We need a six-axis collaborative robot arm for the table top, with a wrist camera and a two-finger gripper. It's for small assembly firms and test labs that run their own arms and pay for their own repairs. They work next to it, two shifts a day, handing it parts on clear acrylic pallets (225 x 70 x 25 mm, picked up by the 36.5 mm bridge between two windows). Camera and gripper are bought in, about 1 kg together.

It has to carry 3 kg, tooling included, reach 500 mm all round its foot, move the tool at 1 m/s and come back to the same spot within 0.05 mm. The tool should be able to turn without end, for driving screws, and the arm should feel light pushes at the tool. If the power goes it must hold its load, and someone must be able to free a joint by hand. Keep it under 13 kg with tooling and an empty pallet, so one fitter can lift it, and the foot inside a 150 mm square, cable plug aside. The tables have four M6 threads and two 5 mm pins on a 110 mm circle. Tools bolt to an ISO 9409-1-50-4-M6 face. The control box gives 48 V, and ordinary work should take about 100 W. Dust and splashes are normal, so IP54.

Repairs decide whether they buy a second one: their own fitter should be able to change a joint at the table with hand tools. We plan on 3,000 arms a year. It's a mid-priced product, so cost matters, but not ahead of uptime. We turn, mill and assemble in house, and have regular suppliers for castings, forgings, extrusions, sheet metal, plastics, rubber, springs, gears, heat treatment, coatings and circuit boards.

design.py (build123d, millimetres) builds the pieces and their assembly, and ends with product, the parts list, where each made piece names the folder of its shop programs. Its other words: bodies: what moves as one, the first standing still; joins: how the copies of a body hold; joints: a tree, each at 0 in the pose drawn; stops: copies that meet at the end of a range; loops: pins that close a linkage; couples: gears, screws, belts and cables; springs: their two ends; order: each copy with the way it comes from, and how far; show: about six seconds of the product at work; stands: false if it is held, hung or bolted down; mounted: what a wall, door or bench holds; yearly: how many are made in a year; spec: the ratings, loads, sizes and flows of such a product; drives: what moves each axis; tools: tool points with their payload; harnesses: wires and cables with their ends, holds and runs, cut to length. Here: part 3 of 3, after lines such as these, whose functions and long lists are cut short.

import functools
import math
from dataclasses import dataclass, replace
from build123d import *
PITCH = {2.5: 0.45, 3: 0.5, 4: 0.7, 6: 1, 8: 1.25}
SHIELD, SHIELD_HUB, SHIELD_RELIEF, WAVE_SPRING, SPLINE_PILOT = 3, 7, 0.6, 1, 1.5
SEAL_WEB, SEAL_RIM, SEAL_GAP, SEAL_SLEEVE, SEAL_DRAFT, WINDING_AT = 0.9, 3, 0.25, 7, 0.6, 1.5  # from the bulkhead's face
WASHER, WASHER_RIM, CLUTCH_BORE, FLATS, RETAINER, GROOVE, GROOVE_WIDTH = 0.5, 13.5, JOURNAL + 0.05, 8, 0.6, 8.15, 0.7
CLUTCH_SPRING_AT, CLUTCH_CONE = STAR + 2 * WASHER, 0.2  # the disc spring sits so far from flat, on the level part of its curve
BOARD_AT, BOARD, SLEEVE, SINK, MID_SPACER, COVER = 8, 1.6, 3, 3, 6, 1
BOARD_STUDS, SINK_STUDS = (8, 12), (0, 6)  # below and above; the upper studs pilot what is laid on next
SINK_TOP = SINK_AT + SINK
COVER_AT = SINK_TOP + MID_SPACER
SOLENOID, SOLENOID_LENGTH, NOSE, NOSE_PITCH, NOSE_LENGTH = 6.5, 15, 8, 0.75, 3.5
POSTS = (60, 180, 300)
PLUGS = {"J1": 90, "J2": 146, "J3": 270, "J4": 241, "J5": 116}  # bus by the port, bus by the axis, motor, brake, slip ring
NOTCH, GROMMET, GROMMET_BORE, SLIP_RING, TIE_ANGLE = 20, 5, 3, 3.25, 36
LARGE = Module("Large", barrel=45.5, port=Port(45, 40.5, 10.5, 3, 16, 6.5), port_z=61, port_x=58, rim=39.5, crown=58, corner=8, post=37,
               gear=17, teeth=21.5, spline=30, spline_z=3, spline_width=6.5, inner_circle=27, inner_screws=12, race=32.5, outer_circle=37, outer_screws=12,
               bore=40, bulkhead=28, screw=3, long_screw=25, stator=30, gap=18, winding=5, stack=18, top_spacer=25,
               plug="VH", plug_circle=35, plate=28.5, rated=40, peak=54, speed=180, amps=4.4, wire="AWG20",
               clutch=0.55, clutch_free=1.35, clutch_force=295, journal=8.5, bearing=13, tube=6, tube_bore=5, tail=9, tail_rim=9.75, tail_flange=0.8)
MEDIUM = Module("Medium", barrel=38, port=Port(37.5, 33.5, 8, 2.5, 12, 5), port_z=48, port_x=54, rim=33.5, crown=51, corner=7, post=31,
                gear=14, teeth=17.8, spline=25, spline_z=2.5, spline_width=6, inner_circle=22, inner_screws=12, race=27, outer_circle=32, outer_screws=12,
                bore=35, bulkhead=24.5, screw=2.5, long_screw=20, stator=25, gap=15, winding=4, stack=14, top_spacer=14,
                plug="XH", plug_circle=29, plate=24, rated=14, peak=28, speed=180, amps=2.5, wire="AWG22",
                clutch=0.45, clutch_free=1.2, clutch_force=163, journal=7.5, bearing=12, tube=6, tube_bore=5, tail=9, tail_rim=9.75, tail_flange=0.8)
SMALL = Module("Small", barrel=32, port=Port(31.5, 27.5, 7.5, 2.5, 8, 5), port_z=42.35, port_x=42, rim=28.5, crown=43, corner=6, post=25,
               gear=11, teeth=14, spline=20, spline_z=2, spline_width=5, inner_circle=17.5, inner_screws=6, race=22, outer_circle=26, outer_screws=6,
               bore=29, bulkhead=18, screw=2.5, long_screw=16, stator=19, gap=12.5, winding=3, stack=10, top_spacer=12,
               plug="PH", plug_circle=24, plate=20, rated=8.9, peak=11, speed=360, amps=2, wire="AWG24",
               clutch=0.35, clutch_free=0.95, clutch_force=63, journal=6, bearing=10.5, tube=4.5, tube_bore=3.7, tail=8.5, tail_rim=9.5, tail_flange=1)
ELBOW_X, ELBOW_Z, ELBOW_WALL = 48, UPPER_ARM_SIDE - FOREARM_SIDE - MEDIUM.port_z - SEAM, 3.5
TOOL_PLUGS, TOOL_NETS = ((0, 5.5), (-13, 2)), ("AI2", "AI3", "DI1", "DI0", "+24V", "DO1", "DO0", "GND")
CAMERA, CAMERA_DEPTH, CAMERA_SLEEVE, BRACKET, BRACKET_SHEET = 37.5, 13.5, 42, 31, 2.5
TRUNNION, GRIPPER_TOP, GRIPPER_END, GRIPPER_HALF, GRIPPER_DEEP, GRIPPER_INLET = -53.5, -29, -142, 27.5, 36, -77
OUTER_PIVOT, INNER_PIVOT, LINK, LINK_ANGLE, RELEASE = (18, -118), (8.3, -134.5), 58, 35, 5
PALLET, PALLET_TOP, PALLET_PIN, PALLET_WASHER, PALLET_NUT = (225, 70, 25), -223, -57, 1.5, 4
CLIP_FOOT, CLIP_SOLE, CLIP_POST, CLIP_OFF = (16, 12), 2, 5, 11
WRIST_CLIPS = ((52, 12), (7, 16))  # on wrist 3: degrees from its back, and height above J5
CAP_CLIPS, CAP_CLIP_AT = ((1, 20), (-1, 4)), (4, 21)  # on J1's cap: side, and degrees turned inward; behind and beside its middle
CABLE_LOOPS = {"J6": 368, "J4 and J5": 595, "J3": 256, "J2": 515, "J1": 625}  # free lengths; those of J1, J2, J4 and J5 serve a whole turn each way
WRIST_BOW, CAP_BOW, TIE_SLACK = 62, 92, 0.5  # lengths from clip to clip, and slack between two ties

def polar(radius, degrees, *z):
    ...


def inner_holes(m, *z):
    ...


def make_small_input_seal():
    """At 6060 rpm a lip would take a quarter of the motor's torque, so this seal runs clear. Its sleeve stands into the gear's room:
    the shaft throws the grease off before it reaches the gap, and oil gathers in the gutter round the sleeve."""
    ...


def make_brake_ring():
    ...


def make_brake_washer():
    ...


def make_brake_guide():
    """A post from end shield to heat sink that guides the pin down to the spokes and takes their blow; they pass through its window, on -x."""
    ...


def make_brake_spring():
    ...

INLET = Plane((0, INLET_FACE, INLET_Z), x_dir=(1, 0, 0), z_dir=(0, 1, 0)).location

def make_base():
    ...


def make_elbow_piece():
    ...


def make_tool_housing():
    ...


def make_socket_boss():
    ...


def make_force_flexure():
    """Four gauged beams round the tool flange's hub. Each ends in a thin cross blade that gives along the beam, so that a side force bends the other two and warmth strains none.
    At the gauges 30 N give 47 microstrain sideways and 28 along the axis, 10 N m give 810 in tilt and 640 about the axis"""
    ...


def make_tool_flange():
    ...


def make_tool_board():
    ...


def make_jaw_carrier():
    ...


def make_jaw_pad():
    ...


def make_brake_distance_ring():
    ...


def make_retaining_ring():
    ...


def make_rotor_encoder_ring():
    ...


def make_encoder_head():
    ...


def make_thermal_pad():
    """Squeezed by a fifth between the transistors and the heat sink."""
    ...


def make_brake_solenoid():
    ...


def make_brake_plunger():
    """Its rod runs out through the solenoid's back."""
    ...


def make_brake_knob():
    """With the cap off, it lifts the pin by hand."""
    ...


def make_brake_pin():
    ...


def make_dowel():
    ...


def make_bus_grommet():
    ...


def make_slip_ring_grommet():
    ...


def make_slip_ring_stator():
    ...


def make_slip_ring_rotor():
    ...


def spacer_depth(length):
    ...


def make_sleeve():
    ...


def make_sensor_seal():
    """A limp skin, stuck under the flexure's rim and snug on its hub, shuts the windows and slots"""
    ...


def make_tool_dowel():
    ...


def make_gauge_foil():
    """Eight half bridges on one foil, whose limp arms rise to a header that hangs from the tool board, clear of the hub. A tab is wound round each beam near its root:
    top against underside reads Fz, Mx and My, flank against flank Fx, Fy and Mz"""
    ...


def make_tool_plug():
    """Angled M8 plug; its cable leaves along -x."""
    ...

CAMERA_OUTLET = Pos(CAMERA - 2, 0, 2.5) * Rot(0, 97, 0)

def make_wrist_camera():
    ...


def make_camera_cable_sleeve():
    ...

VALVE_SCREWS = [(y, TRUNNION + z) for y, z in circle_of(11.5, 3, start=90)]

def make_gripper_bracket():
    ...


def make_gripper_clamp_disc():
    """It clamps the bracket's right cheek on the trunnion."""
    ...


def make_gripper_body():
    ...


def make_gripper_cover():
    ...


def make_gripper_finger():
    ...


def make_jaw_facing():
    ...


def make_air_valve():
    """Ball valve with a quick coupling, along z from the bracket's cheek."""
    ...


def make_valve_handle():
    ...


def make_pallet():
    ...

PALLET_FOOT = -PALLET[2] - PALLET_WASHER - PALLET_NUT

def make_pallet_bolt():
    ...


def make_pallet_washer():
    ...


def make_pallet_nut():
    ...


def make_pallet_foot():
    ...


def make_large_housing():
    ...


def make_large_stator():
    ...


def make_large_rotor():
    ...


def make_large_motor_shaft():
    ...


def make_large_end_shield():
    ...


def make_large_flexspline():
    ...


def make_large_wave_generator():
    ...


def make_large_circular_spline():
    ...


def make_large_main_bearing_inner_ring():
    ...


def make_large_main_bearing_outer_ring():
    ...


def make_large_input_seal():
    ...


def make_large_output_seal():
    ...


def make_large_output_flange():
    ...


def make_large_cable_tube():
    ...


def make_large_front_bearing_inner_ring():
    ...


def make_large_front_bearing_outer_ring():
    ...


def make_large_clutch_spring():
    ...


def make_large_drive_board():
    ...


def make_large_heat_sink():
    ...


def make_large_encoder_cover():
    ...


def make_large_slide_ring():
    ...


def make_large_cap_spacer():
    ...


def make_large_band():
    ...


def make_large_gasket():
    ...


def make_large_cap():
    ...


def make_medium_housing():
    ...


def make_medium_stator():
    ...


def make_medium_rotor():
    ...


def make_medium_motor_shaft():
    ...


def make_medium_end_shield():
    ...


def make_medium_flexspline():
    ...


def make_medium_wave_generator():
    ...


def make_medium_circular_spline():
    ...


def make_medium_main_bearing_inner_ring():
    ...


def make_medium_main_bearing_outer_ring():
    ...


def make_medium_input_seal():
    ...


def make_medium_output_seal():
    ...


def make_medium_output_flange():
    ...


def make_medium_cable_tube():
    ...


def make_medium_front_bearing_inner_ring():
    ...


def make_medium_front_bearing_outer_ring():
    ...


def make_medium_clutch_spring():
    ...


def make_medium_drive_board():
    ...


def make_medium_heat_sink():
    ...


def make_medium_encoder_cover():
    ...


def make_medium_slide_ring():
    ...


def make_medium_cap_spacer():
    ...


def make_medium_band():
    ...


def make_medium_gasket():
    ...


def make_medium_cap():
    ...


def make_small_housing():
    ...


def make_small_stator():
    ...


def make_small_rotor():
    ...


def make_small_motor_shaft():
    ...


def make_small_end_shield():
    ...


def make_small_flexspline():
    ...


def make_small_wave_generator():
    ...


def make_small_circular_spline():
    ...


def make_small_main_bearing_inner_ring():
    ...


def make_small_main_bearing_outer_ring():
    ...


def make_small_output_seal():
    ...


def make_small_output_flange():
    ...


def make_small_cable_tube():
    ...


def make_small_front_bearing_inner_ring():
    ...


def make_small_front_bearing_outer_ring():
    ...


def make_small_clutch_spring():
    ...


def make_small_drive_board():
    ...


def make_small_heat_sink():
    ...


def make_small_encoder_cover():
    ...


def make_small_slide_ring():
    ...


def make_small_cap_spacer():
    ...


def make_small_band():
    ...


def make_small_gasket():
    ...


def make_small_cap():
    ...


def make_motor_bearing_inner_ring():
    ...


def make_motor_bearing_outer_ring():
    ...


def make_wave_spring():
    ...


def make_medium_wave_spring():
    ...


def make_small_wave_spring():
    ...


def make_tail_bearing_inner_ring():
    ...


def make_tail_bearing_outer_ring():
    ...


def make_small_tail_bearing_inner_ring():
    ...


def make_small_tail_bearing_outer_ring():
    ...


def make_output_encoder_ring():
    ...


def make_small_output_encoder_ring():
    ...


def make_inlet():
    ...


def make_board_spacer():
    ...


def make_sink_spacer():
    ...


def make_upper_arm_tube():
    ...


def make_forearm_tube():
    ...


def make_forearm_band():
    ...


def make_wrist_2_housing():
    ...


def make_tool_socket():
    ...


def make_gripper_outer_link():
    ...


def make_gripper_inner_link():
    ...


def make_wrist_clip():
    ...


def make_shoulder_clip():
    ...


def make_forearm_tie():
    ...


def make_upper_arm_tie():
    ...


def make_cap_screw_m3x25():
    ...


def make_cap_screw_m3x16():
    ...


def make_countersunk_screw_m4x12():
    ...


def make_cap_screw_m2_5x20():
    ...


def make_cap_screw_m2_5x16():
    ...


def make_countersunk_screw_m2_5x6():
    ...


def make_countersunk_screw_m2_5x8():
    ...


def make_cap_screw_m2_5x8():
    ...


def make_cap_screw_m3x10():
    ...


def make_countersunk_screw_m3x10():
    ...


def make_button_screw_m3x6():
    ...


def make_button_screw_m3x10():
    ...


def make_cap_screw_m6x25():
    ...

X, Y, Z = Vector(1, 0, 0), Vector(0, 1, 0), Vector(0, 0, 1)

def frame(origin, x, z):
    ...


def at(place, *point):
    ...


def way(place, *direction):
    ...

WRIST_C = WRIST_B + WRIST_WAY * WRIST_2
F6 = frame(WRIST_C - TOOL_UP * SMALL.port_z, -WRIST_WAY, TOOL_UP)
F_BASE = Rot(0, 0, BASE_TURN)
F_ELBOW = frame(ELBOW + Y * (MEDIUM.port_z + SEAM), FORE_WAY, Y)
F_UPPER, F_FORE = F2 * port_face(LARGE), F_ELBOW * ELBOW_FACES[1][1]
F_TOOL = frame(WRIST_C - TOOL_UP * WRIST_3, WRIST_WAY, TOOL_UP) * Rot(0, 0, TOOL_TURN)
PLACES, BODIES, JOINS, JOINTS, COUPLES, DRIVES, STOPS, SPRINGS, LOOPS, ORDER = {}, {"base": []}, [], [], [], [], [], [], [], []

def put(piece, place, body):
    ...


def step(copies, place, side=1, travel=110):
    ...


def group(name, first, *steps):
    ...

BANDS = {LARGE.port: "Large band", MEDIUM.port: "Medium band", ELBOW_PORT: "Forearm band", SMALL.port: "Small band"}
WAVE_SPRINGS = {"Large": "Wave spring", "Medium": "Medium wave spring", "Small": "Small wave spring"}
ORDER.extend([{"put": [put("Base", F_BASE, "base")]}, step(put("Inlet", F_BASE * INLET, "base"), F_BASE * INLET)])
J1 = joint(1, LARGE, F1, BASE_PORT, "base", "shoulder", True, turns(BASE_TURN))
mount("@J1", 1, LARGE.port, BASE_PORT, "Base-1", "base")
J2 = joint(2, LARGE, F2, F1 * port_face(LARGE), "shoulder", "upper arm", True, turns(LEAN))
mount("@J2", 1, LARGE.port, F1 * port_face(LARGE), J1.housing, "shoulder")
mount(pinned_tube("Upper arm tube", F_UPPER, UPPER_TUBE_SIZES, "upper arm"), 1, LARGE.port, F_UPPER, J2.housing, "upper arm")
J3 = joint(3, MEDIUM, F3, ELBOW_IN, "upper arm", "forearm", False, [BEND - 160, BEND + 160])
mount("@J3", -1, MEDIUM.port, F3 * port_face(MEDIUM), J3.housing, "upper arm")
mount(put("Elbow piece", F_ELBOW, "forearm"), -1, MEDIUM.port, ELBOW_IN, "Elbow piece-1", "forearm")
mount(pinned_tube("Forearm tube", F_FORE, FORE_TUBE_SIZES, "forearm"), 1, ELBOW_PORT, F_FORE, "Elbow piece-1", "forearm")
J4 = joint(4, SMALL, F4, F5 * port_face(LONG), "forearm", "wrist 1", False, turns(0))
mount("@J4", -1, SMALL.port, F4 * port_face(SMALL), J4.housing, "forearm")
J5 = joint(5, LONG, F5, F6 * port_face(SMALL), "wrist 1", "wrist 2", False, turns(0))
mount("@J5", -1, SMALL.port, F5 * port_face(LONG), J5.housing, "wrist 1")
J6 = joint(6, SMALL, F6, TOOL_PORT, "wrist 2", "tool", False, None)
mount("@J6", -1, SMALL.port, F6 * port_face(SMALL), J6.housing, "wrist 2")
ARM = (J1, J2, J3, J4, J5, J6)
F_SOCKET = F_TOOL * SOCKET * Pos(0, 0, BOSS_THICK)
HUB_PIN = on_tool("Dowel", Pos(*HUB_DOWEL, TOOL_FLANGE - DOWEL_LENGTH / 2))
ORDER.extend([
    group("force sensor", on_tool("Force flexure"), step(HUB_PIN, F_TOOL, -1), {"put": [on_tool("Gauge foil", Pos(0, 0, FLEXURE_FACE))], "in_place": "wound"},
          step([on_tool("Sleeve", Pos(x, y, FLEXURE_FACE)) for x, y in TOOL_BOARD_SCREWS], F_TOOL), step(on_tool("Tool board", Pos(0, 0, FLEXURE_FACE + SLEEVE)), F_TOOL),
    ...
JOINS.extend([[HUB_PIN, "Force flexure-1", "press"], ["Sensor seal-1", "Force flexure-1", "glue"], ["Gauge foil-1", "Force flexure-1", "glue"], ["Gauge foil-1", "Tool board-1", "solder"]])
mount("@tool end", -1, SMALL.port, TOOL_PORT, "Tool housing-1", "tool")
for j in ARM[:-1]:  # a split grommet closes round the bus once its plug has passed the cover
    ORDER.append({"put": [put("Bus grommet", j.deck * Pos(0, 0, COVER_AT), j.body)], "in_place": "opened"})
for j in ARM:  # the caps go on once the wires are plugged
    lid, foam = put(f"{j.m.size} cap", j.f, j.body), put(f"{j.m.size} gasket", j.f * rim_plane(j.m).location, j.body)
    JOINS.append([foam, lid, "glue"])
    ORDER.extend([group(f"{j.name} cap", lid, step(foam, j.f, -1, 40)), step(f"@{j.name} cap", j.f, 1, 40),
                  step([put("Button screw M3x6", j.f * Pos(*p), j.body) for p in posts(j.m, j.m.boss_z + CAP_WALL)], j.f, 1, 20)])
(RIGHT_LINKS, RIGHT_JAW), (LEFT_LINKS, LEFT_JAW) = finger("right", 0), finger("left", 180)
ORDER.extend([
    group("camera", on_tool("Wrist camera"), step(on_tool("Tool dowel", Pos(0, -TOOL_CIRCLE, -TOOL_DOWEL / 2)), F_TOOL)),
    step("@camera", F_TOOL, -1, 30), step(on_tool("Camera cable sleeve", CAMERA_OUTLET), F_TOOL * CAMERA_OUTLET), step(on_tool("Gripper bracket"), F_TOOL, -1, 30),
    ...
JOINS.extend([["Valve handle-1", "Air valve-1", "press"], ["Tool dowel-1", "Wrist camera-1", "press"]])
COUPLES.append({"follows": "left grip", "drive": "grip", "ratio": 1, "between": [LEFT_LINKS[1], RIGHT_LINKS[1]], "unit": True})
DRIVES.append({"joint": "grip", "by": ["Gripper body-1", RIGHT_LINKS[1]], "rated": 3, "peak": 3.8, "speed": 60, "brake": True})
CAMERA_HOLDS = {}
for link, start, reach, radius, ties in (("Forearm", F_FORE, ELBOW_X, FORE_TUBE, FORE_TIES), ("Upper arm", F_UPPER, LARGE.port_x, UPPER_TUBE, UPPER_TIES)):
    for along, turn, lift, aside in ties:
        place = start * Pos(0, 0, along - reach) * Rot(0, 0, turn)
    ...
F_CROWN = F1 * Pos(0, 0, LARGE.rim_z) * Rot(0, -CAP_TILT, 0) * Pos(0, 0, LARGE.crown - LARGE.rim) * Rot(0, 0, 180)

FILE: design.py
CLIPS = ([("Wrist", Pos(WRIST_C) * Rot(0, 0, -turn) * frame((0, SMALL.barrel, high), -Z, Y), J6.body, "Small housing-2") for turn, high in WRIST_CLIPS]
         + [("Shoulder", F_CROWN * Pos(CAP_CLIP_AT[0], side * CAP_CLIP_AT[1]) * Rot(0, 0, -side * turn), J1.body, "Large cap-1") for side, turn in CAP_CLIPS])
for k, (link, place, body, seat) in enumerate(CLIPS, 1):
    clip = put(f"{link} clip", place, body)
    ORDER.append(step(clip, place, 1, 20))
    JOINS.append([clip, seat, "glue"])
    CAMERA_HOLDS[f"clip {k}"] = {"by": clip, "at": at(place, 0, 0, CLIP_OFF), "along": way(place, 1, 0, 0)}

F_PALLET = F_TOOL * Pos(0, 0, PALLET_TOP)
F_BOLT = F_PALLET * Pos(PALLET_PIN, 0)
PALLET_STACK = (("washer", 0, 1), ("bolt", PALLET_WASHER, 1), ("washer", PALLET_FOOT + PALLET_NUT, -1), ("nut", PALLET_FOOT, -1), ("foot", 0, -1))
ORDER.extend([group("pallet", put("Pallet", F_PALLET, "pallet"), *[step(put(f"Pallet {part}", F_BOLT * Pos(0, 0, z), "pallet"), F_TOOL, side) for part, z, side in PALLET_STACK]),
              step("@pallet", F_TOOL, -1, 30)])
# The pallet is free once the jaws open
JOINTS.append({"name": "pallet", "type": "slide", "on": "tool", "moves": "pallet", "at": at(F_PALLET, 0, 0, 0), "axis": way(F_TOOL, 0, 0, -1), "range": [0, 30],
               "comes_out": True, "holds_by": ["Jaw facing-1", "Pallet-1"]})

# ---- Wiring
# 48 V, 2.1 A as a rule and limited to 6 A, comes from the control box by the inlet, and loops with the RS-485 pair through all six drive boards to the tool board.
# Wires and plugs as far as J4 bear those 6 A. On the wrists' boards F1 (3 A, slow) guards the thinner wires beyond, and F3 (0.5 A) the 1 A slip ring; F2 (1 A) guards each board's own supplies and brake.
# Mains, earth and the braking resistor are in the control box. Each board makes 5 V, 0.12 A and from that 3.3 V, 0.07 A. The tool board also makes 24 V, 1 A for the gripper's 0.6 A.
# Motor: driver U6, bridge Q1 to Q6, a shunt in each phase, plug J3, peak 5.8, 3.2 or 2.5 A rms, 41 V at full speed. Brake solenoid: Q7 and Q8 in series, plug J4, 0.48 A to lift and 0.1 A to hold.
# Rotor encoder: chip U5 under the board. Output encoder: head U10 on its pins. Force sensor: converter U5 of the tool board, on the foil's pins, eight channels for six axes.
# The bus twists along 160, 125, 105 and 90 mm of the axes of J1, J2, J4 and J5, and on through the arch under the cap; the shorter the stretch, the finer its wires.
# Camera: a thin USB cable and a 24 V lead run outside in one spiral wrap. Ties and clips part it into five loops, which follow J1 to J5 over their whole ranges.
# No outside cable turns without end: a program that carries the camera unwinds J6 after half a turn either way.
# The stop button, in the control box, brakes the arm by its motors and then cuts the 48 V. Under 43.7 V, more than a motor generates, supervisor U8 opens Q8 and the bridge; so can the second controller U7.
HARNESSES = []
ARCH = {"Large": 49, "Medium": 39, "Small": 38}  # how high the wires run over the end shield
LEADS = {"Large": (38, 49, 30, 26), "Medium": (30, 48, 24, 20), "Small": (25, 50, 20, 20)}  # free lengths inside a joint: plug to tie, tie to motor, to the brake, bus plug to post


def plug(j, ref):
    keys = {"J1": "key A, black"} if j.m.size == "Small" else {"J1": "key A, black", "J2": "key B, natural"}  # a wrist's J2 is of another series
    return {"board": j.board, "ref": ref, **({"keyed": keys[ref]} if ref in keys else {})}


def lead(on, place, point, out):
    return {"on": on, "by": "lead", "at": at(place, *point), "out": way(place, *out), "row": way(place, 0, 1, 0)}


def cover_tie(j, side=1):
    """A tie round the encoder cover's edge; the wires pass it from their plug toward the notch."""
    edge = j.deck * Rot(0, 0, side * TIE_ANGLE)
    return {"tie": j.cover, "at": at(edge, j.m.plate - 1.2, 0, COVER_AT + COVER + 2.2), "along": way(edge, 0, -side, 0)}


def to_port(j):
    m = j.m
    return [at(j.deck, m.notch + 3, 4, COVER_AT), at(j.deck, m.notch + 5.5, 2, BOARD_AT + 2), at(j.f, m.barrel + 2, 0, m.port_z + 2)]


def post_tie(j):
    """A tie round the cap's spacer keeps the joint's twist and pull from the plug. The grommet only guides, so the wires twist all the way up to the cap's crown."""
    side = j.deck * Pos(*polar(j.m.post, POSTS[1], COVER_AT + COVER + 0.6 * j.m.top_spacer))
    return {"tie": j.post, "at": at(side, 3, 3, 0), "along": way(side, 0, 0, -1)}


def up_axis(j):
    """Through the cable tube and the grommet, and over to the plug."""
    return [at(j.f, 0, 0, j.m.tube_z), *(at(j.deck, 0, 0, z) for z in (-20, 5, ARCH[j.m.size] - 8)), at(j.deck, -j.m.post / 2, 4, ARCH[j.m.size]), "post", LEADS[j.m.size][3]]


def motor_way(j):
    """Down the notch, clear of the brake ring, and in under the end shield."""
    m = j.m
    under = [(max(m.notch + 4, m.leads + 8.5), 0, -m.roof - 1.5), (m.leads, 0, -m.roof - 1.5)] if m.roof else [(m.notch + 4, -1, 1), (m.leads, 0, 2.5 - SHIELD_HUB)]
    return [at(j.deck, *p) for p in ((m.notch + 2, -4, COVER_AT + 2), (m.notch + 4, -3, BOARD_AT), *under)]


def bus(name, after, ends, holds, run, size, amps, plus="+48V", data="AWG26", **cover):
    """Through a joint the power wires lie loose; only the data pair is twisted."""
    wires = [[net, f"a.{k}", f"b.{k}", f"{size if k < 3 else data + ' twisted pair'} PTFE flex {colour}", amps if k < 3 else 0.05]
             for k, (net, colour) in enumerate(((plus, "red"), ("GND", "black"), ("BUS_A", "white"), ("BUS_B", "violet")), 1)]
    HARNESSES.append({"name": name, "after": after, "ends": dict(zip("ab", ends)), "holds": holds, "runs": [{"via": ["a", *run, "b"], **cover}], "wires": wires})


bus("Base bus", "@J1", (lead("Inlet-1", F_BASE * INLET, (0, 0, -11), (0, 0, -1)), plug(J1, "J2")), {"post": post_tie(J1)}, [258, at(F_BASE, 0, 5, 35), *up_axis(J1)], "AWG20", 2.1)
bus("Shoulder bus", "@J2", (plug(J1, "J1"), plug(J2, "J2")), {"tie": cover_tie(J1), "post": post_tie(J2)}, [38, "tie", 232, *to_port(J1), *up_axis(J2)], "AWG22", 1.8)
bus("Upper arm bus", "@J3", (plug(J2, "J1"), plug(J3, "J1")), {"low": cover_tie(J2), "high": cover_tie(J3)}, [38, "low", 265, *to_port(J2), *to_port(J3)[::-1], "high", 33], "AWG20", 1.3, cover="twisted")
bus("Forearm bus", "@J4", (plug(J4, "J1"), plug(J3, "J2")), {"tie": cover_tie(J4), "post": post_tie(J3)},
    [29, "tie", 390, *to_port(J4), at(F_FORE, 0, 0, 0), at(F_ELBOW, 10, 0, ELBOW_Z - 10), *up_axis(J3)], "AWG20", 1)
for name, inner, outer, length, amps in (("Wrist 1 bus", J4, J5, 178, 0.8), ("Wrist 2 bus", J5, J6, 160, 0.6)):
    bus(name, f"@{outer.name}", (plug(outer, "J1"), {**plug(inner, "J2"), "fitted_in_place": True}), {"tie": cover_tie(outer), "post": post_tie(inner)},
        [29, "tie", length, *to_port(outer), *up_axis(inner)], "AWG26", amps, "+48V>+48V_ON")
bus("Slip ring in", "@J6", (plug(J6, "J5"), lead("Slip ring stator-1", J6.deck, (0, 0, COVER_AT + 2), (0, 0, 1))), {}, [45, at(J6.deck, *polar(SMALL.plug_circle / 2, PLUGS["J5"], ARCH["Small"] - 3))], "AWG28", 0.4, "+48V_TOOL", "AWG28")
bus("Slip ring out", "@J6", (lead("Slip ring rotor-1", J6.deck, (0, 0, COVER_AT - 13), (0, 0, -1)), {"board": "Tool board-1", "ref": "J1"}), {}, [115, at(F6, 0, 0, 0)], "AWG28", 0.4, data="AWG28")

for j in ARM:
    m, (to_tie, to_motor, to_brake, _) = j.m, LEADS[j.m.size]
    HARNESSES.append({"name": f"{j.name} motor", "after": j.stator, "holds": {"tie": {**cover_tie(j, -1), "after": j.cover}},  # the leads come with the stator
                      "ends": {"a": {**plug(j, "J3"), "after": j.cover}, "b": lead(j.stator, j.f, (m.leads, 0, m.stack_end + m.winding), (0, 0, 1))},
                      "runs": [["a", to_tie, "tie"], {"via": ["tie", to_motor, *motor_way(j), "b"], "dressed": True}],
                      "wires": [[net, f"a.{k}", f"b.{k}", f"{m.wire} PTFE flex {colour}", m.amps] for k, (net, colour) in enumerate(zip("UVW", ("yellow", "green", "blue")), 1)]})
    HARNESSES.append({"name": f"{j.name} brake", "after": f"@{j.name}",
                      "ends": {"a": plug(j, "J4"), "b": lead(j.solenoid, j.brake * Rot(0, 0, 120), (SOLENOID, 0, SINK_TOP + SOLENOID_LENGTH - 3), (1, 0, 0))}, "runs": [["a", to_brake, "b"]],
                      "wires": [["+48V_AUX", "a.1", "b.1", "AWG28 flex red", 0.1], ["BRAKE", "a.2", "b.2", "AWG28 flex black", 0.1]]})

HARNESSES.append({"name": "Tool socket", "after": "Tool socket-1", "ends": {"a": {"board": "Tool board-1", "ref": "J2"}, "b": {**lead("Tool socket-1", F_SOCKET, (0, 0, -10), (0, 0, -1)), "row": way(F_TOOL, 1, 0, 0)}},
                  "runs": [["a", 52, at(F_TOOL, -8, -7, 35.5), "b"]],
                  "wires": [[net, f"a.{k}", f"b.{k}", f"AWG30 flex {colour}", 0.6 if net in ("+24V", "GND") else 0.05]
                            for k, (net, colour) in enumerate(zip(TOOL_NETS, ("white", "brown", "green", "yellow", "grey", "pink", "blue", "red")), 1)]})
HARNESSES.append({"name": "Gripper lead",
                  "ends": {"a": {"on": "Tool socket-1", "drawn": "Tool plug-1", "by": "M8 8", "at": at(F_SOCKET, -21, 0, 14.5), "out": way(F_TOOL, -1, 0, 0)},
                           "b": {"on": "Gripper body-1", "by": "mould", "at": at(F_TOOL, GRIPPER_HALF + 9, -8, GRIPPER_INLET), "out": way(F_TOOL, 1, 0, 0)}},
                  "runs": [["a", 222, *(at(F_TOOL, *p) for p in ((-38, -47, 22), (-49, -44, 1), (-41, -37, -20), (-16, -31, -27), (16, -30, -26), (48, -27, -29), (69, -21, -45), (66, -13, -67))), "b"]],
                  "cables": [{"kind": "8x0.14 robot cable", "d": 4.8, "from": "a", "to": "b", "amps": 0.6}]})


def taut(first, second):
    return [first, round(math.dist(CAMERA_HOLDS[first]["at"], CAMERA_HOLDS[second]["at"]) + TIE_SLACK, 1), second]


def bow(k, length):
    """The cable turns about from clip k to its neighbour."""
    first, second = ((place * Pos(-length / 4, 0, CLIP_OFF)) for _, place, _, _ in CLIPS[k - 1:k + 1])
    crest = (Vector(at(first, -length / 8, 0, 0)) + Vector(at(second, -length / 8, 0, 0))) / 2
    return [f"clip {k}", length, at(first, 0, 0, 0), at(Pos(crest), 0, 0, 0), at(second, 0, 0, 0), f"clip {k + 1}"]


HARNESSES.append({"name": "Camera cable", "holds": CAMERA_HOLDS,
                  "ends": {"a": {"on": "Camera cable sleeve-1", "by": "mould", "at": at(F_TOOL * CAMERA_OUTLET, 0, 0, CAMERA_SLEEVE), "out": way(F_TOOL * CAMERA_OUTLET, 0.35, 0.35, 1)},
                           "b": {"by": "open", "at": [4, 85, 5], "out": [0, 0.6, 0.8]}},  # it goes on through the table to the control box
                  "runs": [{"via": ["a", CABLE_LOOPS["J6"], *(at(F_TOOL, *p) for p in ((106, 2, -18), (115, 8, -45), (103, 18, -73), (72, 32, -84), (30, 44, -60), (15, 42, 10))), *bow(1, WRIST_BOW),
                                    CABLE_LOOPS["J4 and J5"], [258, -85, 448], [270, -45, 360], [285, 35, 320], [255, 40, 370], [220, -5, 400], [187, -20, 428], *taut("tie 1", "tie 2"),
                                    CABLE_LOOPS["J3"], [25, -5, 360], [15, 20, 325], [-10, -45, 345], *taut("tie 3", "tie 4"),
                                    CABLE_LOOPS["J2"], [-57, -85, 199], [-78, -35, 115], [-60, 45, 75], [-35, 100, 105], [-22, 105, 185], [-21, 60, 218], *bow(3, CAP_BOW),
                                    CABLE_LOOPS["J1"], [20, 80, 215], [20, 200, 200], [15, 290, 120], [10, 200, 50], "b"], "cover": "spiral"}],
                  "cables": [{"kind": "USB robot cable, black", "d": 3.5, "from": "a", "to": "b", "amps": 0.1}, {"kind": "2x0.14 robot cable, black", "d": 3.5, "from": "a", "to": "b", "amps": 0.5}]})


# ---- What each piece is
PIECES = {}
GREY, BLUE, BRIGHT, WROUGHT = "#716d68 paint", "#a5c3d4 plastic", "aluminium", "aluminium 6061-T6"


def made(name, material, finish, **more):
    PIECES[name] = {"folder": name.lower().replace(" ", "_"), "material": material, "finish": finish, **more}


def bought(name, what, material, finish, grams, **more):
    PIECES[name] = {"bought": what, "material": material, "finish": finish, "grams": grams, **more}


def thread(male, d, start, end, pitch=None):
    return {"male": male, "d": d, "pitch": pitch or PITCH[d], "from": list(start), "to": list(end)}


def hex_spacer(name, length, below=0, above=0):
    ends, depth = "-".join("male" if stud else "female" for stud in (above, below)), spacer_depth(length)
    bought(name, f"hexagon spacer M3 x {length}, {ends}, 5 across flats", "steel", "zinc steel", round(0.17 * length + 0.045 * ((below or -depth) + (above or -depth)), 1),
           threads=[thread(below > 0, 3, (0, 0, 0), (0, 0, -below or depth)), thread(above > 0, 3, (0, 0, length), (0, 0, length + (above or -depth)))])


# Grams of circular spline, flexspline, wave generator, inner race, outer race, stator and rotor; the motor's rated and peak N m; the front bearing, its grams and its spring's newtons
CATALOGUE = {LARGE: (64, 40, 45, 200, 195, 272, 100, 0.58, 0.84, 6803, 7.5, 110), MEDIUM: (41, 29, 26, 124, 152, 150, 48, 0.33, 0.43, 6802, 7, 70), SMALL: (23, 23, 14, 54, 70, 63, 17, 0.15, 0.2, 6801, 6, 40)}
for m, (spline_g, flex_g, cam_g, inner_g, outer_g, stator_g, rotor_g, rated, peak, front, front_g, preload) in CATALOGUE.items():
    gear = f"strain wave reducer, {'high-torque ' * (m is not SMALL)}hat type, size {m.gear}, 100:1, bore {2 * m.cam_seat:g} with two flats"
    race = f"crossed roller bearing {2 * m.teeth + 2:g} x {2 * m.bore} for size {m.gear}, with mounting holes"
    motor = f"frameless servo motor {2 * m.stator} x {m.stack}, 48 V, {rated} N m, peak {peak} N m"
    made(f"{m.size} housing", "aluminium A380", GREY)
    made(f"{m.size} cap", "PC-ABS", BLUE)
    made(f"{m.size} gasket", "foam", "black rubber")  # closed cells, self-adhesive, squeezed by 28%
    made(f"{m.size} slide ring", "PET", "light grey plastic")
    made(f"{m.size} output flange", WROUGHT, BRIGHT)
    made(f"{m.size} cable tube", "stainless steel 303", "stainless steel")
    made(f"{m.size} motor shaft", "steel C45", "steel")
    made(f"{m.size} end shield", WROUGHT, BRIGHT)
    made(f"{m.size} heat sink", "aluminium 5052-H32", BRIGHT)
    made(f"{m.size} encoder cover", "aluminium 5052-H32", BRIGHT)
    made(f"{m.size} drive board", "FR4", "green plastic")
    bought(f"{m.size} circular spline", gear, "steel", "blackened steel", spline_g)
    bought(f"{m.size} flexspline", gear, "steel", "steel", flex_g)
    bought(f"{m.size} wave generator", gear, "steel", "steel", cam_g)
    bought(f"{m.size} main bearing inner ring", race, "steel", "steel", inner_g, threads=[thread(False, m.screw, (x, y, m.race_z), (x, y, m.race_z + 8)) for x, y in inner_holes(m)])
    bought(f"{m.size} main bearing outer ring", race, "steel", "steel", outer_g)
    bought(f"{m.size} stator", motor, "steel", "copper", stator_g)
    bought(f"{m.size} rotor", motor, "steel", "nickel", rotor_g)
    if m is not SMALL:
        bought(f"{m.size} input seal", f"rotary shaft seal {2 * m.track:g} x {2 * m.stator} x {SEAL_RIM}, NBR on a steel case, moulded to order", "rubber NBR", "black rubber", round(m.stator / 4))
    bought(f"{m.size} output seal", f"rotary shaft seal {2 * m.land} x {2 * m.bore} x 3, NBR on a steel case, moulded to order", "rubber NBR", "black rubber", round(m.bore / 10))
    bought(f"{m.size} clutch spring", f"disc spring washer {2 * WASHER_RIM:g} x 17.2 x {m.clutch}, free height {m.clutch_free}, {m.clutch_force} N at {m.clutch + CLUTCH_CONE:g}", "spring steel", "steel", round(2.7 * m.clutch, 1))
    bought(WAVE_SPRINGS[m.size], f"nested wave spring washer {2 * m.bearing - 0.2:g} x {2 * m.bearing - 3.4:g}, free height 2, {preload} N at 1", "spring steel", "steel", round(preload / 160, 1))
    for part, share in (("inner", 0.36), ("outer", 0.64)):
        bought(f"{m.size} front bearing {part} ring", f"sealed ball bearing {front}-2RS, {2 * m.journal:g} x {2 * m.bearing:g} x 5", "steel", "steel", round(share * front_g, 1))
    hex_spacer(f"{m.size} cap spacer", m.top_spacer)
hex_spacer("Board spacer", BOARD_AT, *BOARD_STUDS)
hex_spacer("Sink spacer", MID_SPACER, *SINK_STUDS)
for name in BANDS.values():
    made(name, "rubber NBR", "black rubber")
for name in ("Wrist 2 housing", "Elbow piece"):
    made(name, "aluminium A380", GREY)
for name in ("Base", "Upper arm tube", "Forearm tube", "Tool housing", "Tool flange", "Jaw carrier"):
    made(name, WROUGHT, BRIGHT)
made("Socket boss", "aluminium 5052-H32", BRIGHT)
made("Small input seal", "PBT-GF30", "black plastic")
made("Sensor seal", "foam", "black rubber")  # closed cells, self-adhesive
made("Force flexure", "aluminium 7075-T6", BRIGHT)
made("Brake ring", "steel C45", "blackened steel")
made("Brake washer", "spring steel", "steel")
made("Brake guide", "alloy steel 42CrMo4", "blackened steel")
made("Brake spring", "stainless steel 304", "stainless steel")
made("Tool board", "FR4", "green plastic")
made("Jaw pad", "phenolic laminate", "#3a211b plastic")
for name in PLACES:
    kind, _, size = name.partition(" screw ")
    if size:  # cap screws are class 12.9: their clamping alone carries three times the gears' peak torque
        PIECES[name] = {"bought": {"Cap": "ISO4762 ", "Countersunk": "ISO10642 ", "Button": "ISO7380 "}[kind] + size, "finish": "zinc steel" if kind == "Cap" else "stainless steel"}
PIECES.update({"Tool dowel": {"bought": "ISO2338 6x12"}, "Dowel": {"bought": "ISO2338 3x8"}})
for part, grams, small in (("inner", 2.7, 1), ("outer", 4.8, 2.8)):
    bought(f"Motor bearing {part} ring", "shielded ball bearing 6803-ZZ, 17 x 26 x 5", "steel", "steel", grams)
    bought(f"Tail bearing {part} ring", "flanged ball bearing F6701, 12 x 18 x 4", "steel", "steel", 1.7)
    bought(f"Small tail bearing {part} ring", "flanged ball bearing F689, 9 x 17 x 4", "steel", "steel", small)
for part in ("stator", "rotor"):
    bought(f"Slip ring {part}", "capsule slip ring 6.5 with a collar of 7.3, 4 ways, 48 V 1 A", "PA6", "black plastic", 1.5)
bought("Brake distance ring", "ground distance ring 17 x 21 x 2, in steps of 0.05", "steel", "steel", 1.8)
bought("Retaining ring", "spiral retaining ring for a shaft of 17, 0.6 thick", "spring steel", "steel", 0.4, flexible=True)
bought("Brake pin", "needle roller DIN 5402, 4 x 14, hardened to 60 HRC", "bearing steel 100Cr6", "steel", 1.4)
bought("Rotor encoder ring", "magnetic nonius encoder ring 15 x 29 x 1.5, 32 pole pairs on its face", "ferrite", "dark grey plastic", 3.5)
bought("Output encoder ring", "absolute magnetic encoder ring 12 x 24, on a press-fit hub", "steel", "dark grey plastic", 7)
bought("Small output encoder ring", "absolute magnetic encoder ring 9 x 24, on a press-fit hub", "steel", "dark grey plastic", 8)
bought("Encoder head", "absolute encoder read head, 19 bit, SPI, 3.3 V, air gap 0.2 to 0.6, with solder pins", "PBT-GF30", "#5b4034 plastic", 1)
bought("Thermal pad", "thermal gap pad 2.5 thick, 3 W/mK, self-adhesive", "silicone", "light grey rubber", 0.7)
SOLENOID_UNIT = "tubular pull solenoid 13 x 15 with through rod and knob, 100 Ohm, 1 W held, 48 V for 50 ms: 1 N at 2.5, 3 N closed; nose M8 x 0.75"
bought("Brake solenoid", SOLENOID_UNIT, "steel", "zinc steel", 11, threads=[thread(True, NOSE, (0, 0, 0), (0, 0, -NOSE_LENGTH), NOSE_PITCH)])
bought("Brake plunger", SOLENOID_UNIT, "steel", "steel", 2.3)
bought("Brake knob", SOLENOID_UNIT, "brass", "nickel", 0.5)
bought("Bus grommet", "split rubber grommet 6 for a hole of 10", "rubber", "black rubber", 0.3)
bought("Slip ring grommet", "rubber grommet 6.3 for a hole of 10", "rubber", "black rubber", 0.3)
bought("Sleeve", "round spacer 3.2 x 5 x 3", "brass", "nickel", 0.3)
bought("Inlet", "M12 power panel plug, 4 poles, 63 V 12 A, M16 x 1.5, with leads", "brass", "nickel", 22, threads=[thread(True, 16, (0, 0, 0), (0, 0, -11), 1.5)])
bought("Tool socket", "M8 panel socket, 8 poles, 30 V 1.5 A, with leads", "brass", "nickel", 5, threads=[thread(True, 8, (0, 0, 0), (0, 0, -10), 0.5), thread(True, 8, (0, 0, 2), (0, 0, 8), 1)])
bought("Gauge foil", "eight strain gauge half bridges on a flexible foil, 1 kOhm, with pin header", "polyimide", "#c07a20 plastic", 0.3, flexible=True)
bought("Tool plug", "M8 angled plug, 8 poles, with coupling nut, moulded on its cable", "TPU", "#86b878 plastic", 8, threads=[thread(False, 8, (0, 0, 2.5), (0, 0, 8), 1)])
bought("Wrist camera", "Robotiq wrist camera, 24 V 1 W, USB", "aluminium", "black paint", 150)
bought("Camera cable sleeve", "Robotiq wrist camera, 24 V 1 W, USB", "TPU", "#9a7b63 plastic", 10)
GRIPPER = "OnRobot RG2 servo gripper: motor, gearbox and lead screw, 24 V 0.6 A, 40 N"
bought("Gripper body", GRIPPER, "aluminium", BRIGHT, 480,
       threads=[thread(False, 3, (side * (BRACKET - BRACKET_SHEET), y, z), (side * (BRACKET - 10), y, z)) for y, z in VALVE_SCREWS for side in (1, -1)])
bought("Gripper cover", GRIPPER, "aluminium", "#66625c paint", 14)
bought("Gripper outer link", GRIPPER, "aluminium", BRIGHT, 20)
bought("Gripper inner link", GRIPPER, "aluminium", BRIGHT, 12)
bought("Gripper finger", GRIPPER, "aluminium", BRIGHT, 10)
bought("Gripper bracket", "OnRobot tilting bracket for ISO 9409-1-50-4-M6", "stainless steel 304", "stainless steel", 110)
bought("Gripper clamp disc", "clamp disc of the OnRobot tilting bracket", "aluminium", BRIGHT, 4)
bought("Jaw facing", "self-adhesive rubber pad 24 x 8 x 1", "rubber NBR", "black rubber", 0.3)
bought("Air valve", "flanged mini ball valve with quick coupling and wing handle", "brass", "nickel", 65)
bought("Valve handle", "flanged mini ball valve with quick coupling and wing handle", "PA6", "#1f2f6b plastic", 3)
for link in ("Upper arm", "Forearm"):
    bought(f"{link} tie", f"cable tie 4.8 x {300 if link == 'Upper arm' else 250}", "PA6", "black plastic", 1.5, flexible=True)
bought("Wrist clip", "self-adhesive stand-off cable clip for 8 to 9 mm, sole 16 x 12 for round faces", "PA6", "black plastic", 0.8)
bought("Shoulder clip", "self-adhesive stand-off cable clip for 8 to 9 mm, flat sole 16 x 12", "PA6", "black plastic", 0.8)
bought("Pallet", "clear work pallet 225 x 70 x 25", "acrylic", "clear", 425, prop=True)
bought("Pallet bolt", "the pallet's locating bolt M8 x 40", "steel", "steel", 20, prop=True, threads=[thread(True, 8, (0, 0, -PALLET[2]), (0, 0, -40))])
bought("Pallet washer", "the pallet's washer 8.4 x 22 x 1.5", "steel", "steel", 3.8, prop=True)
bought("Pallet nut", "the pallet's thin nut M8", "steel", "steel", 3, prop=True, threads=[thread(False, 8, (0, 0, 0), (0, 0, PALLET_NUT))])
bought("Pallet foot", "the pallet's seating foot M8", "steel", "blackened steel", 22, prop=True, threads=[thread(False, 8, (0, 0, PALLET_FOOT), (0, 0, -41))])


def copies(name, piece):
    return [place * piece for place in PLACES[name]]


if __name__ == "__main__":
    assembly = Compound(children=[
        *copies("Large housing", make_large_housing()),  # Large housing
        *copies("Large stator", make_large_stator()),  # Large stator
        *copies("Large rotor", make_large_rotor()),  # Large rotor
        *copies("Large motor shaft", make_large_motor_shaft()),  # Large motor shaft
        *copies("Large end shield", make_large_end_shield()),  # Large end shield
        *copies("Large flexspline", make_large_flexspline()),  # Large flexspline
        *copies("Large wave generator", make_large_wave_generator()),  # Large wave generator
        *copies("Large circular spline", make_large_circular_spline()),  # Large circular spline
        *copies("Large main bearing inner ring", make_large_main_bearing_inner_ring()),  # Large main bearing inner ring
        *copies("Large main bearing outer ring", make_large_main_bearing_outer_ring()),  # Large main bearing outer ring
        *copies("Large input seal", make_large_input_seal()),  # Large input seal
        *copies("Large output seal", make_large_output_seal()),  # Large output seal
        *copies("Large output flange", make_large_output_flange()),  # Large output flange
        *copies("Large cable tube", make_large_cable_tube()),  # Large cable tube
        *copies("Large front bearing inner ring", make_large_front_bearing_inner_ring()),  # Large front bearing inner ring
        *copies("Large front bearing outer ring", make_large_front_bearing_outer_ring()),  # Large front bearing outer ring
        *copies("Large clutch spring", make_large_clutch_spring()),  # Large clutch spring
        *copies("Large drive board", make_large_drive_board()),  # Large drive board
        *copies("Large heat sink", make_large_heat_sink()),  # Large heat sink
        *copies("Large encoder cover", make_large_encoder_cover()),  # Large encoder cover
        *copies("Large slide ring", make_large_slide_ring()),  # Large slide ring
        *copies("Large cap spacer", make_large_cap_spacer()),  # Large cap spacer
        *copies("Large band", make_large_band()),  # Large band
        *copies("Large gasket", make_large_gasket()),  # Large gasket
        *copies("Large cap", make_large_cap()),  # Large cap
        *copies("Medium housing", make_medium_housing()),  # Medium housing
        *copies("Medium stator", make_medium_stator()),  # Medium stator
        *copies("Medium rotor", make_medium_rotor()),  # Medium rotor
        *copies("Medium motor shaft", make_medium_motor_shaft()),  # Medium motor shaft
        *copies("Medium end shield", make_medium_end_shield()),  # Medium end shield
        *copies("Medium flexspline", make_medium_flexspline()),  # Medium flexspline
        *copies("Medium wave generator", make_medium_wave_generator()),  # Medium wave generator
        *copies("Medium circular spline", make_medium_circular_spline()),  # Medium circular spline
        *copies("Medium main bearing inner ring", make_medium_main_bearing_inner_ring()),  # Medium main bearing inner ring
        *copies("Medium main bearing outer ring", make_medium_main_bearing_outer_ring()),  # Medium main bearing outer ring
        *copies("Medium input seal", make_medium_input_seal()),  # Medium input seal
        *copies("Medium output seal", make_medium_output_seal()),  # Medium output seal
        *copies("Medium output flange", make_medium_output_flange()),  # Medium output flange
        *copies("Medium cable tube", make_medium_cable_tube()),  # Medium cable tube
        *copies("Medium front bearing inner ring", make_medium_front_bearing_inner_ring()),  # Medium front bearing inner ring
        *copies("Medium front bearing outer ring", make_medium_front_bearing_outer_ring()),  # Medium front bearing outer ring
        *copies("Medium clutch spring", make_medium_clutch_spring()),  # Medium clutch spring
        *copies("Medium drive board", make_medium_drive_board()),  # Medium drive board
        *copies("Medium heat sink", make_medium_heat_sink()),  # Medium heat sink
        *copies("Medium encoder cover", make_medium_encoder_cover()),  # Medium encoder cover
        *copies("Medium slide ring", make_medium_slide_ring()),  # Medium slide ring
        *copies("Medium cap spacer", make_medium_cap_spacer()),  # Medium cap spacer
        *copies("Medium band", make_medium_band()),  # Medium band
        *copies("Medium gasket", make_medium_gasket()),  # Medium gasket
        *copies("Medium cap", make_medium_cap()),  # Medium cap
        *copies("Small housing", make_small_housing()),  # Small housing
        *copies("Small stator", make_small_stator()),  # Small stator
        *copies("Small rotor", make_small_rotor()),  # Small rotor
        *copies("Small motor shaft", make_small_motor_shaft()),  # Small motor shaft
        *copies("Small end shield", make_small_end_shield()),  # Small end shield
        *copies("Small flexspline", make_small_flexspline()),  # Small flexspline
        *copies("Small wave generator", make_small_wave_generator()),  # Small wave generator
        *copies("Small circular spline", make_small_circular_spline()),  # Small circular spline
        *copies("Small main bearing inner ring", make_small_main_bearing_inner_ring()),  # Small main bearing inner ring
        *copies("Small main bearing outer ring", make_small_main_bearing_outer_ring()),  # Small main bearing outer ring
        *copies("Small input seal", make_small_input_seal()),  # Small input seal
        *copies("Small output seal", make_small_output_seal()),  # Small output seal
        *copies("Small output flange", make_small_output_flange()),  # Small output flange
        *copies("Small cable tube", make_small_cable_tube()),  # Small cable tube
        *copies("Small front bearing inner ring", make_small_front_bearing_inner_ring()),  # Small front bearing inner ring
        *copies("Small front bearing outer ring", make_small_front_bearing_outer_ring()),  # Small front bearing outer ring
        *copies("Small clutch spring", make_small_clutch_spring()),  # Small clutch spring
        *copies("Small drive board", make_small_drive_board()),  # Small drive board
        *copies("Small heat sink", make_small_heat_sink()),  # Small heat sink
        *copies("Small encoder cover", make_small_encoder_cover()),  # Small encoder cover
        *copies("Small slide ring", make_small_slide_ring()),  # Small slide ring
        *copies("Small cap spacer", make_small_cap_spacer()),  # Small cap spacer
        *copies("Small band", make_small_band()),  # Small band
        *copies("Small gasket", make_small_gasket()),  # Small gasket
        *copies("Small cap", make_small_cap()),  # Small cap
        *copies("Base", make_base()),  # Base
        *copies("Inlet", make_inlet()),  # Inlet
        *copies("Motor bearing inner ring", make_motor_bearing_inner_ring()),  # Motor bearing inner ring
        *copies("Motor bearing outer ring", make_motor_bearing_outer_ring()),  # Motor bearing outer ring
        *copies("Wave spring", make_wave_spring()),  # Wave spring
        *copies("Medium wave spring", make_medium_wave_spring()),  # Medium wave spring
        *copies("Small wave spring", make_small_wave_spring()),  # Small wave spring
        *copies("Small tail bearing inner ring", make_small_tail_bearing_inner_ring()),  # Small tail bearing inner ring
        *copies("Small tail bearing outer ring", make_small_tail_bearing_outer_ring()),  # Small tail bearing outer ring
        *copies("Small output encoder ring", make_small_output_encoder_ring()),  # Small output encoder ring
        *copies("Brake ring", make_brake_ring()),  # Brake ring
        *copies("Brake distance ring", make_brake_distance_ring()),  # Brake distance ring
        *copies("Brake washer", make_brake_washer()),  # Brake washer
        *copies("Retaining ring", make_retaining_ring()),  # Retaining ring
        *copies("Brake guide", make_brake_guide()),  # Brake guide
        *copies("Rotor encoder ring", make_rotor_encoder_ring()),  # Rotor encoder ring

        *copies("Output encoder ring", make_output_encoder_ring()),  # Output encoder ring
        *copies("Encoder head", make_encoder_head()),  # Encoder head
        *copies("Thermal pad", make_thermal_pad()),  # Thermal pad
        *copies("Tail bearing inner ring", make_tail_bearing_inner_ring()),  # Tail bearing inner ring
        *copies("Tail bearing outer ring", make_tail_bearing_outer_ring()),  # Tail bearing outer ring
        *copies("Brake solenoid", make_brake_solenoid()),  # Brake solenoid
        *copies("Brake plunger", make_brake_plunger()),  # Brake plunger
        *copies("Brake spring", make_brake_spring()),  # Brake spring
        *copies("Brake pin", make_brake_pin()),  # Brake pin
        *copies("Brake knob", make_brake_knob()),  # Brake knob
        *copies("Bus grommet", make_bus_grommet()),  # Bus grommet
        *copies("Slip ring grommet", make_slip_ring_grommet()),  # Slip ring grommet
        *copies("Board spacer", make_board_spacer()),  # Board spacer
        *copies("Sleeve", make_sleeve()),  # Sleeve
        *copies("Sink spacer", make_sink_spacer()),  # Sink spacer
        *copies("Dowel", make_dowel()),  # Dowel
        *copies("Upper arm tube", make_upper_arm_tube()),  # Upper arm tube
        *copies("Elbow piece", make_elbow_piece()),  # Elbow piece
        *copies("Forearm tube", make_forearm_tube()),  # Forearm tube
        *copies("Forearm band", make_forearm_band()),  # Forearm band
        *copies("Wrist 2 housing", make_wrist_2_housing()),  # Wrist 2 housing
        *copies("Slip ring stator", make_slip_ring_stator()),  # Slip ring stator
        *copies("Slip ring rotor", make_slip_ring_rotor()),  # Slip ring rotor
        *copies("Force flexure", make_force_flexure()),  # Force flexure
        *copies("Gauge foil", make_gauge_foil()),  # Gauge foil
        *copies("Tool board", make_tool_board()),  # Tool board
        *copies("Tool housing", make_tool_housing()),  # Tool housing
        *copies("Socket boss", make_socket_boss()),  # Socket boss
        *copies("Tool socket", make_tool_socket()),  # Tool socket
        *copies("Sensor seal", make_sensor_seal()),  # Sensor seal
        *copies("Tool flange", make_tool_flange()),  # Tool flange
        *copies("Gripper outer link", make_gripper_outer_link()),  # Gripper outer link
        *copies("Gripper inner link", make_gripper_inner_link()),  # Gripper inner link
        *copies("Gripper finger", make_gripper_finger()),  # Gripper finger
        *copies("Jaw carrier", make_jaw_carrier()),  # Jaw carrier
        *copies("Jaw pad", make_jaw_pad()),  # Jaw pad
        *copies("Jaw facing", make_jaw_facing()),  # Jaw facing
        *copies("Wrist camera", make_wrist_camera()),  # Wrist camera
        *copies("Tool dowel", make_tool_dowel()),  # Tool dowel
        *copies("Camera cable sleeve", make_camera_cable_sleeve()),  # Camera cable sleeve
        *copies("Gripper bracket", make_gripper_bracket()),  # Gripper bracket
        *copies("Gripper body", make_gripper_body()),  # Gripper body
        *copies("Gripper cover", make_gripper_cover()),  # Gripper cover
        *copies("Gripper clamp disc", make_gripper_clamp_disc()),  # Gripper clamp disc
        *copies("Air valve", make_air_valve()),  # Air valve
        *copies("Valve handle", make_valve_handle()),  # Valve handle
        *copies("Tool plug", make_tool_plug()),  # Tool plug
        *copies("Wrist clip", make_wrist_clip()),  # Wrist clip
        *copies("Shoulder clip", make_shoulder_clip()),  # Shoulder clip
        *copies("Forearm tie", make_forearm_tie()),  # Forearm tie
        *copies("Upper arm tie", make_upper_arm_tie()),  # Upper arm tie
        *copies("Pallet", make_pallet()),  # Pallet
        *copies("Pallet bolt", make_pallet_bolt()),  # Pallet bolt
        *copies("Pallet washer", make_pallet_washer()),  # Pallet washer
        *copies("Pallet nut", make_pallet_nut()),  # Pallet nut
        *copies("Pallet foot", make_pallet_foot()),  # Pallet foot
        *copies("Cap screw M3x25", make_cap_screw_m3x25()),  # Cap screw M3x25
        *copies("Cap screw M3x16", make_cap_screw_m3x16()),  # Cap screw M3x16
        *copies("Countersunk screw M4x12", make_countersunk_screw_m4x12()),  # Countersunk screw M4x12
        *copies("Cap screw M2.5x20", make_cap_screw_m2_5x20()),  # Cap screw M2.5x20
        *copies("Cap screw M2.5x16", make_cap_screw_m2_5x16()),  # Cap screw M2.5x16
        *copies("Countersunk screw M2.5x6", make_countersunk_screw_m2_5x6()),  # Countersunk screw M2.5x6
        *copies("Countersunk screw M2.5x8", make_countersunk_screw_m2_5x8()),  # Countersunk screw M2.5x8
        *copies("Cap screw M2.5x8", make_cap_screw_m2_5x8()),  # Cap screw M2.5x8
        *copies("Cap screw M3x10", make_cap_screw_m3x10()),  # Cap screw M3x10
        *copies("Countersunk screw M3x10", make_countersunk_screw_m3x10()),  # Countersunk screw M3x10
        *copies("Button screw M3x6", make_button_screw_m3x6()),  # Button screw M3x6
        *copies("Button screw M3x10", make_button_screw_m3x10()),  # Button screw M3x10
        *copies("Cap screw M6x25", make_cap_screw_m6x25()),  # Cap screw M6x25
    ])

SEATED, ABOVE = {"J2": -10.5, "J3": -25.4, "J4": -34.9}, {"J2": -9.8, "J3": -18.1, "J4": -26.9}

product = {
    "name": "Six-axis collaborative robot arm",
    "yearly": 3000,
    "pieces": PIECES, "bodies": BODIES, "joins": JOINS, "joints": JOINTS, "stops": STOPS, "loops": LOOPS, "couples": COUPLES, "springs": SPRINGS, "drives": DRIVES,
    "tools": [{"on": "Tool flange-1", "at": at(F_TOOL, 0, 0, 0), "payload_kg": 3}],
    "harnesses": HARNESSES,
    "order": ORDER,
    "show": [{"move": {"J1": -40, **ABOVE, "J6": 50}, "seconds": 1.2}, {"move": SEATED, "seconds": 0.4},
             {"move": {"grip": RELEASE}, "seconds": 0.3}, {"move": {**ABOVE, "pallet": 30}, "seconds": 0.5},
             {"move": {**SEATED, "pallet": 0}, "seconds": 0.5}, {"move": {"grip": 0}, "seconds": 0.3},
             {"move": {"J1": 35, "J2": -10, "J3": 25, "J4": -15, "J5": -40, "J6": -15}, "seconds": 1.6},
             {"move": {"J1": 0, "J2": 0, "J3": 0, "J4": 0, "J5": 0, "J6": 0}, "seconds": 1.2}],
    "stands": False, "mounted": ["Base-1"],
    "spec": {"grams": 11700, "volts": 48, "watts": 100, "ip": 54, "mates": [["Base-1", "PCD 110"], ["Tool flange-1", "PCD 50"]]},
}
